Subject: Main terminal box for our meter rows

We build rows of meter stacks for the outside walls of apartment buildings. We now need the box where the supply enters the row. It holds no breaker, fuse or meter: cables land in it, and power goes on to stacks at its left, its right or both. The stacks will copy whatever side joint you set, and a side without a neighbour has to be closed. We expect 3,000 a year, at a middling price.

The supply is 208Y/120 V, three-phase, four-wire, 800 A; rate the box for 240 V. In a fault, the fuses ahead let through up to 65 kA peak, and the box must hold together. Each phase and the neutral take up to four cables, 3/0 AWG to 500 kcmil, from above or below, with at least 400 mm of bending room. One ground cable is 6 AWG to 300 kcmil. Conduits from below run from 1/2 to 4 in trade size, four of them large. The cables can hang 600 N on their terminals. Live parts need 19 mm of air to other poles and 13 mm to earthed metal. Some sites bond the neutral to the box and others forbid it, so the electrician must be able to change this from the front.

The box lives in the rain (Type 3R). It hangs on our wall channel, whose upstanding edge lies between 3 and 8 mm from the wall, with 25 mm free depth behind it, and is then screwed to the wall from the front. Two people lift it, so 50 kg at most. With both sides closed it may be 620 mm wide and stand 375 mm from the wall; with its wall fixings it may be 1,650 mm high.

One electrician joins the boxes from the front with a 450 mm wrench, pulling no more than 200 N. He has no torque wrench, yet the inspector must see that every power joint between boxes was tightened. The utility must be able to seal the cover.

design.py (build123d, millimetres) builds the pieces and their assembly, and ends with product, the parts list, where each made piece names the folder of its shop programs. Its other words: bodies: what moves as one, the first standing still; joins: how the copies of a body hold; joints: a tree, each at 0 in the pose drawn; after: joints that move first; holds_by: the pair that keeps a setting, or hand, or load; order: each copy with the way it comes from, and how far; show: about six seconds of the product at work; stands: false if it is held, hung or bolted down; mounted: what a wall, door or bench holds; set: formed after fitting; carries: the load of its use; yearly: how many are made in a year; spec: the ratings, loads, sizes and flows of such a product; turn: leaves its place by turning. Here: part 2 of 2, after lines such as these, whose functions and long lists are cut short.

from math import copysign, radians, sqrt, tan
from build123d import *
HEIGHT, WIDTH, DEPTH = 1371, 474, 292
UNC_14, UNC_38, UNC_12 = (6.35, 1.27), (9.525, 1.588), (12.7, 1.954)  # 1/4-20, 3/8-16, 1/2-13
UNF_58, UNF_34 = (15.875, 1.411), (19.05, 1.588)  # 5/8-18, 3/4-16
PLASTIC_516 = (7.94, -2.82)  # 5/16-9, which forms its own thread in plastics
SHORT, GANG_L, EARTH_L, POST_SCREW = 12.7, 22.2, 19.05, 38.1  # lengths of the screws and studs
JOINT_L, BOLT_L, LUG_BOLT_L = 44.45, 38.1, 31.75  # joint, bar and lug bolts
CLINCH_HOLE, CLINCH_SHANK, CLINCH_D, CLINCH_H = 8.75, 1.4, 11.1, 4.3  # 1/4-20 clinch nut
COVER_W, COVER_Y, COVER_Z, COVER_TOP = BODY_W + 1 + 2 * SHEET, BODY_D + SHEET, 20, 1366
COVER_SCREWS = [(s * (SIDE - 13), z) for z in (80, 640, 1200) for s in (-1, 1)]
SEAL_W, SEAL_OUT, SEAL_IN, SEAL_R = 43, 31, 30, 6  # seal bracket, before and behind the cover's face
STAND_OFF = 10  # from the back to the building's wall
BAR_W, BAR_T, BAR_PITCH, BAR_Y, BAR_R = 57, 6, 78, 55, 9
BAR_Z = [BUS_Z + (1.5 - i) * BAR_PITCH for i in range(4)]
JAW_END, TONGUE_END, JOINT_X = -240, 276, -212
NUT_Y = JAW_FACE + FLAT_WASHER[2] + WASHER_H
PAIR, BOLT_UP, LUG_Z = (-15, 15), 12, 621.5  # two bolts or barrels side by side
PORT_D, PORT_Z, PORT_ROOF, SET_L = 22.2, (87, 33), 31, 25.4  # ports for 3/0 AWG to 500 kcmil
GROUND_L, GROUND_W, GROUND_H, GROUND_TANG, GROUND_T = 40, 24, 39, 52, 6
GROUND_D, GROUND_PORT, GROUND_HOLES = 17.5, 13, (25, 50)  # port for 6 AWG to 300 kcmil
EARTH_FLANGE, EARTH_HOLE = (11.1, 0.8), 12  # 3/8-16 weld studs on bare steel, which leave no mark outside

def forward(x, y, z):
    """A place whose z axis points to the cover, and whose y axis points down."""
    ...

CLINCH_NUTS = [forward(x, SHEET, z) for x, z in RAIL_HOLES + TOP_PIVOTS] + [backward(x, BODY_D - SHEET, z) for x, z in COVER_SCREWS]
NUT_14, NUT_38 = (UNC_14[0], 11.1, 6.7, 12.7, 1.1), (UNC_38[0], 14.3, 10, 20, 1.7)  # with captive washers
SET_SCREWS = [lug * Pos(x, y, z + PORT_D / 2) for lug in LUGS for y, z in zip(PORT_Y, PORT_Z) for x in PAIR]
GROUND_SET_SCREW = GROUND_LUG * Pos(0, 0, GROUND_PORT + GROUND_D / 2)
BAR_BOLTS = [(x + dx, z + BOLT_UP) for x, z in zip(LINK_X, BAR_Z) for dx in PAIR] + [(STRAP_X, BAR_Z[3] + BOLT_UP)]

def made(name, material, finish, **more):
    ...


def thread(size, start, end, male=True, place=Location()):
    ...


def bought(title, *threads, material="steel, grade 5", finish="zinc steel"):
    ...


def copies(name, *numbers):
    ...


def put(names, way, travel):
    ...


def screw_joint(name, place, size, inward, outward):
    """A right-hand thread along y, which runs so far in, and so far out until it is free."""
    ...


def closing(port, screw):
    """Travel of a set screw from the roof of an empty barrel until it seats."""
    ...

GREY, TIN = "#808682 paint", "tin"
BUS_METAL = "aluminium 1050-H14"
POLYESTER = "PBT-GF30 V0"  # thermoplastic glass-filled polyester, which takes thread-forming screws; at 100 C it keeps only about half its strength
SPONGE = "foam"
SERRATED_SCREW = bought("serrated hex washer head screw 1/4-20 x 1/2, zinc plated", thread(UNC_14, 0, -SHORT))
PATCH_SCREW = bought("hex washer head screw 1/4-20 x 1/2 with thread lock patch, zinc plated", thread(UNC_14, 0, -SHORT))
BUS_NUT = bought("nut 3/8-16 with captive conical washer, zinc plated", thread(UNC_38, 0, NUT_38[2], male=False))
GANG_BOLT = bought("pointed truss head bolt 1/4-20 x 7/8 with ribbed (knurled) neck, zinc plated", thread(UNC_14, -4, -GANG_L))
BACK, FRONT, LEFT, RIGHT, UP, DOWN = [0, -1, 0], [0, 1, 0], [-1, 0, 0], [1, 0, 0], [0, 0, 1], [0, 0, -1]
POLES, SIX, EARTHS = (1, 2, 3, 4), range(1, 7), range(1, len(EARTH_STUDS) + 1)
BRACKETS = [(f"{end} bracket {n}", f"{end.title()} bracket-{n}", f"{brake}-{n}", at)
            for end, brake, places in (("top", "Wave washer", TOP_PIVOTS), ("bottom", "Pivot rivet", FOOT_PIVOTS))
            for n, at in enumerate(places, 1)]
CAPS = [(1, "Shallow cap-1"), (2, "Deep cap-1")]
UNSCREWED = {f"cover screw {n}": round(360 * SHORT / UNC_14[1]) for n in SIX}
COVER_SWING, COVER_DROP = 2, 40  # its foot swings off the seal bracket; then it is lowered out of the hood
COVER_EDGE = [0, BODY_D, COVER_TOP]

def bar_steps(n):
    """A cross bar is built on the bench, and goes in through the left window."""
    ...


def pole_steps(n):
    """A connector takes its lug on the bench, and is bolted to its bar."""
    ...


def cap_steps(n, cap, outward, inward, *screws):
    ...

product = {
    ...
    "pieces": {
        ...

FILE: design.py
        **made("Top bracket", "steel DC01", "zinc steel"), **made("Seal bracket", "stainless steel 304", "stainless steel"),
        **made("Gasket", SPONGE, "black rubber"), **made("Cap liner", "PC V0", "black plastic"),
        **made("Bus support", POLYESTER, "black plastic"), **made("Lug support", POLYESTER, "black plastic"),
        **made("Rear leaf", BUS_METAL, TIN), **made("Front leaf", BUS_METAL, TIN),

        **made("Connector A", BUS_METAL, TIN), **made("Connector B", BUS_METAL, TIN),
        **made("Connector C", BUS_METAL, TIN), **made("Neutral connector", BUS_METAL, TIN),
        **made("Lug", "aluminium 6061-T6", TIN), **made("Ground lug", "aluminium 6061-T6", TIN),
        **made("Bonding strap", "copper", TIN), **made("Break-off nut", "bolt steel 23MnB4", "zinc steel"),
        **made("Warning disc", "PP V0", "red plastic"),
        **dict.fromkeys(["Cover screw", "Rail screw", "Ground screw"], SERRATED_SCREW),
        **dict.fromkeys(["Pivot screw", "Support screw"], PATCH_SCREW),
        "Wave washer": {"bought": "DIN137 M6", "finish": "zinc steel"},
        "Clinch nut": bought("knurled self-clinching nut 1/4-20, zinc plated", thread(UNC_14, -CLINCH_SHANK, CLINCH_H, male=False), material="steel"),
        **dict.fromkeys(["Ganging stud", "Cap screw"], GANG_BOLT),
        "Earth stud": bought("capacitor-discharge weld stud 3/8-16 x 3/4, flanged, copper plated", thread(UNC_38, EARTH_FLANGE[1], EARTH_L), material="mild steel", finish="copper"),
        "Gasket spacer": bought("round steel spacer 12 x 8.4 x 4.5, plain bore, zinc plated", material="steel"),
        "Post spacer": bought("round aluminium spacer 3/4 x 1/4 in for 5/16, plain bore", material="aluminium", finish="aluminium"),
        **dict.fromkeys(["Bar nut", "Lug nut", "Earth nut"], BUS_NUT),
        "Cap nut": bought("nut 1/4-20 with captive star washer, zinc plated", thread(UNC_14, 0, NUT_14[2], male=False)),
        "Post screw": bought("hex washer head thread-forming screw for plastics 5/16-9 x 1-1/2, zinc plated", thread(PLASTIC_516, 0, -POST_SCREW)),
        "Joint bolt": bought("round head bolt 1/2-13 x 1-3/4 with ribbed (knurled) neck, zinc plated", thread(UNC_12, -8, -JOINT_L)),
        "Bar bolt": bought("round head bolt 3/8-16 x 1-1/2 with ribbed (knurled) neck, zinc plated", thread(UNC_38, -8, -BOLT_L)),
        "Lug bolt": bought("hex flange bolt 3/8-16 x 1-1/4, zinc plated", thread(UNC_38, -3, -LUG_BOLT_L)),
        "Flat washer": bought("hardened flat washer 1/2 in USS, zinc plated", material="steel"),
        "Conical washer": bought("conical spring washer 13 x 29 x 3 to DIN 6796, zinc flake", material="spring steel"),
        "Set screw": bought("socket set screw 3/4-16 x 1 for lugs, tinned aluminium", thread(UNF_34, 0, SET_L), material="aluminium", finish=TIN),
        "Ground set screw": bought("socket set screw 5/8-18 x 1 for lugs, tinned aluminium", thread(UNF_58, 0, SET_L), material="aluminium", finish=TIN),
        "Pivot rivet": bought("steel blind rivet 4.8 x 10, dome, zinc steel, grip 4 to 6", material="mild steel") | {"set": True},
        "Seal rivet": bought("stainless blind rivet 4.8 x 8, dome, grip 2 to 4", material="stainless steel", finish="stainless steel") | {"set": True},
        "Liner rivet": bought("push-in rivet 3.2 x 9.5 with ribbed (knurled) fir-tree shank, nylon", material="PA6", finish="light grey plastic"),
    },
    "bodies": {
        "box": ["Body-1"], "cover": ["Cover-1", "Handle-1"],
        **{name: [copy] for name, copy, _, _ in BRACKETS},
        **{f"cover screw {n}": [f"Cover screw-{n}"] for n in SIX},
        **{f"joint nut {n}": [f"Break-off nut-{n}", f"Warning disc-{n}"] for n in POLES},
        **{f"set screw {n}": [f"Set screw-{n}"] for n in range(1, 17)},
        "ground set screw": ["Ground set screw-1"],
    },
    "joins": [
        ["Hood-1", "Body-1", "weld"], ["Floor-1", "Body-1", "weld"], ["Handle-1", "Cover-1", "weld"],  # spot welds
        *[[copy, "Body-1", "weld"] for copy in copies("Earth stud", *EARTHS)],
        *[[copy, "Body-1", "press"] for copy in copies("Clinch nut", *range(1, len(CLINCH_NUTS) + 1))],
        *[[f"{bolt}-{n}", sheet, "press"] for bolt, sheet in (("Ganging stud", "Body-1"), ("Cap screw", "Deep cap-1")) for n in (1, 2, 3)],
        *[[copy, "Body-1", "glue"] for copy in copies("Gasket", 1, 2)],
        *[[f"Gasket spacer-{n}", f"Gasket-{(n + 2) // 3}", "press"] for n in SIX],
        *[[f"Cap liner-{n}", cap, "glue"] for n, cap in CAPS],
        *[[f"Liner rivet-{n}", sheet, "press"] for n, cap in CAPS for sheet in (f"Cap liner-{n}", cap)],
        *[[f"Joint bolt-{n}", f"Rear leaf-{n}", "press"] for n in POLES],
        *[[f"Bar bolt-{n}", f"Rear leaf-{BAR_Z.index(z - BOLT_UP) + 1}", "press"] for n, (_, z) in enumerate(BAR_BOLTS, 1)],
        *[[f"Warning disc-{n}", f"Break-off nut-{n}", "snap"] for n in POLES],
    ],
    "joints": [
        *[{"name": name, "type": "hinge", "on": "box", "moves": name, "at": [x, 0, z], "axis": FRONT,
           "holds_by": [brake, copy]} for name, copy, brake, (x, z) in BRACKETS],
        *[screw_joint(f"cover screw {n}", forward(x, COVER_Y, z), UNC_14, 0, SHORT) for n, (x, z) in zip(SIX, COVER_SCREWS)],
        {"name": "cover", "type": "hinge", "on": "box", "moves": "cover", "at": COVER_EDGE, "axis": RIGHT,
         "range": [0, COVER_SWING], "after": UNSCREWED, "holds_by": ["Cover screw-1", "Cover-1"]},
        *[screw_joint(f"joint nut {n}", forward(JOINT_X, NUT_Y, z), UNC_12, 0, BAR_Y + JOINT_L - NUT_Y) for n, z in zip(POLES, BAR_Z)],
        *[screw_joint(f"set screw {n}", place, UNF_34, closing(PORT_D, UNF_34[0]), PORT_ROOF - PORT_D / 2)
          for n, place in enumerate(SET_SCREWS, 1)],
        screw_joint("ground set screw", GROUND_SET_SCREW, UNF_58, closing(GROUND_D, UNF_58[0]), GROUND_H - GROUND_PORT - GROUND_D / 2),
    ],
    "order": [
        {"put": ["Body-1"]}, put(copies("Clinch nut", *SIX), FRONT, DEPTH),
        *[{"put": copies("Clinch nut", n, n + 2, n + 4), "path": [[0, -5, 0], [x, 0, 0], [0, 30, 0]]} for n, x in ((7, 30), (8, -30))],
        {"put": copies("Ganging stud", 1, 2, 3), "path": [[45, 0, 0], [0, DEPTH, 0]]},
        put(copies("Earth stud", *EARTHS), FRONT, DEPTH),
        put(["Floor-1"], DOWN, 70), put(["Hood-1"], UP, 40),
        put(["Seal bracket-1"], DOWN, 60), put(copies("Seal rivet", 1, 2), DOWN, 60),
        put(["Hanger rail-1", *[copy for _, copy, _, _ in BRACKETS]], BACK, 30),
        put([*copies("Rail screw", 1, 2, 3, 4), *[brake for _, _, brake, _ in BRACKETS]], BACK, 40),
        put(copies("Pivot screw", 1, 2), BACK, 40),
        put(["Bus support-1"], FRONT, DEPTH), {"put": ["Bus support-2"], "path": [[0, 20, 0], [-30, 0, 0], [0, DEPTH, 0]]},
        {"put": ["Lug support-1"], "path": [[0, 20, 0], [-16, 0, 0], [0, DEPTH, 0]]},
        {"put": copies("Support screw", *SIX), "path": [[0, 130, 0], [-10, 0, 0], [0, DEPTH, 0]]},
        *[step for n in POLES for step in bar_steps(n)],
        *[step for n in POLES for step in pole_steps(n)],
        put(["Ground lug-1", "Bonding strap-1"], FRONT, DEPTH),
        put(["Ground screw-1", "Ground set screw-1", "Bar nut-9", *copies("Earth nut", *EARTHS)], FRONT, DEPTH),
        *cap_steps(1, "Shallow cap-1", LEFT, RIGHT), put(copies("Cap nut", 1, 2, 3), LEFT, 40),
        *cap_steps(2, "Deep cap-1", RIGHT, LEFT, put(copies("Cap screw", 1, 2, 3), RIGHT, 80)),
        {"put": copies("Cap nut", 4, 5), "path": [[-35, 0, 0], [0, DEPTH, 0]]},
        {"put": ["Cap nut-6"], "path": [[-17, 0, 0], [0, 0, -100], [-20, 0, 0], [0, DEPTH, 0]]},
        {"group": "front", "steps": [{"put": ["Cover-1"]}, put(["Handle-1"], FRONT, 30)]},
        {"put": ["@front"], "turn": {"at": COVER_EDGE, "axis": RIGHT, "angle": COVER_SWING}, "path": [[0, 0, -COVER_DROP], [0, 60, 0]]},
        put(copies("Cover screw", *SIX), FRONT, 30),
    ],
    "show": [
        {"move": {name: 180 for name, *_ in BRACKETS}, "seconds": 2},
        {"move": UNSCREWED, "seconds": 1},
        {"move": {"cover": COVER_SWING}, "seconds": 1.4},
        {"move": {f"set screw {n}": -1080 for n in range(1, 17)}, "seconds": 1.6},
    ],

    "carries": [{"on": copies("Lug", *POLES), "newtons": 600}],  # sixteen cables of 500 kcmil
    "stands": False,
    "mounted": ["Hanger rail-1"],  # with the brackets stowed; swung out, they too are screwed to the wall
    "spec": {"size": [None, STAND_OFF + COVER_Y + SEAL_OUT, HEIGHT], "grams": 38000, "volts": 240, "ip": 24,
             "loads": [{"joint": "joint nut 1", "newton_metres": 68}, {"joint": "set screw 1", "newton_metres": 42},
                       {"joint": "ground set screw", "newton_metres": 31}]},
}
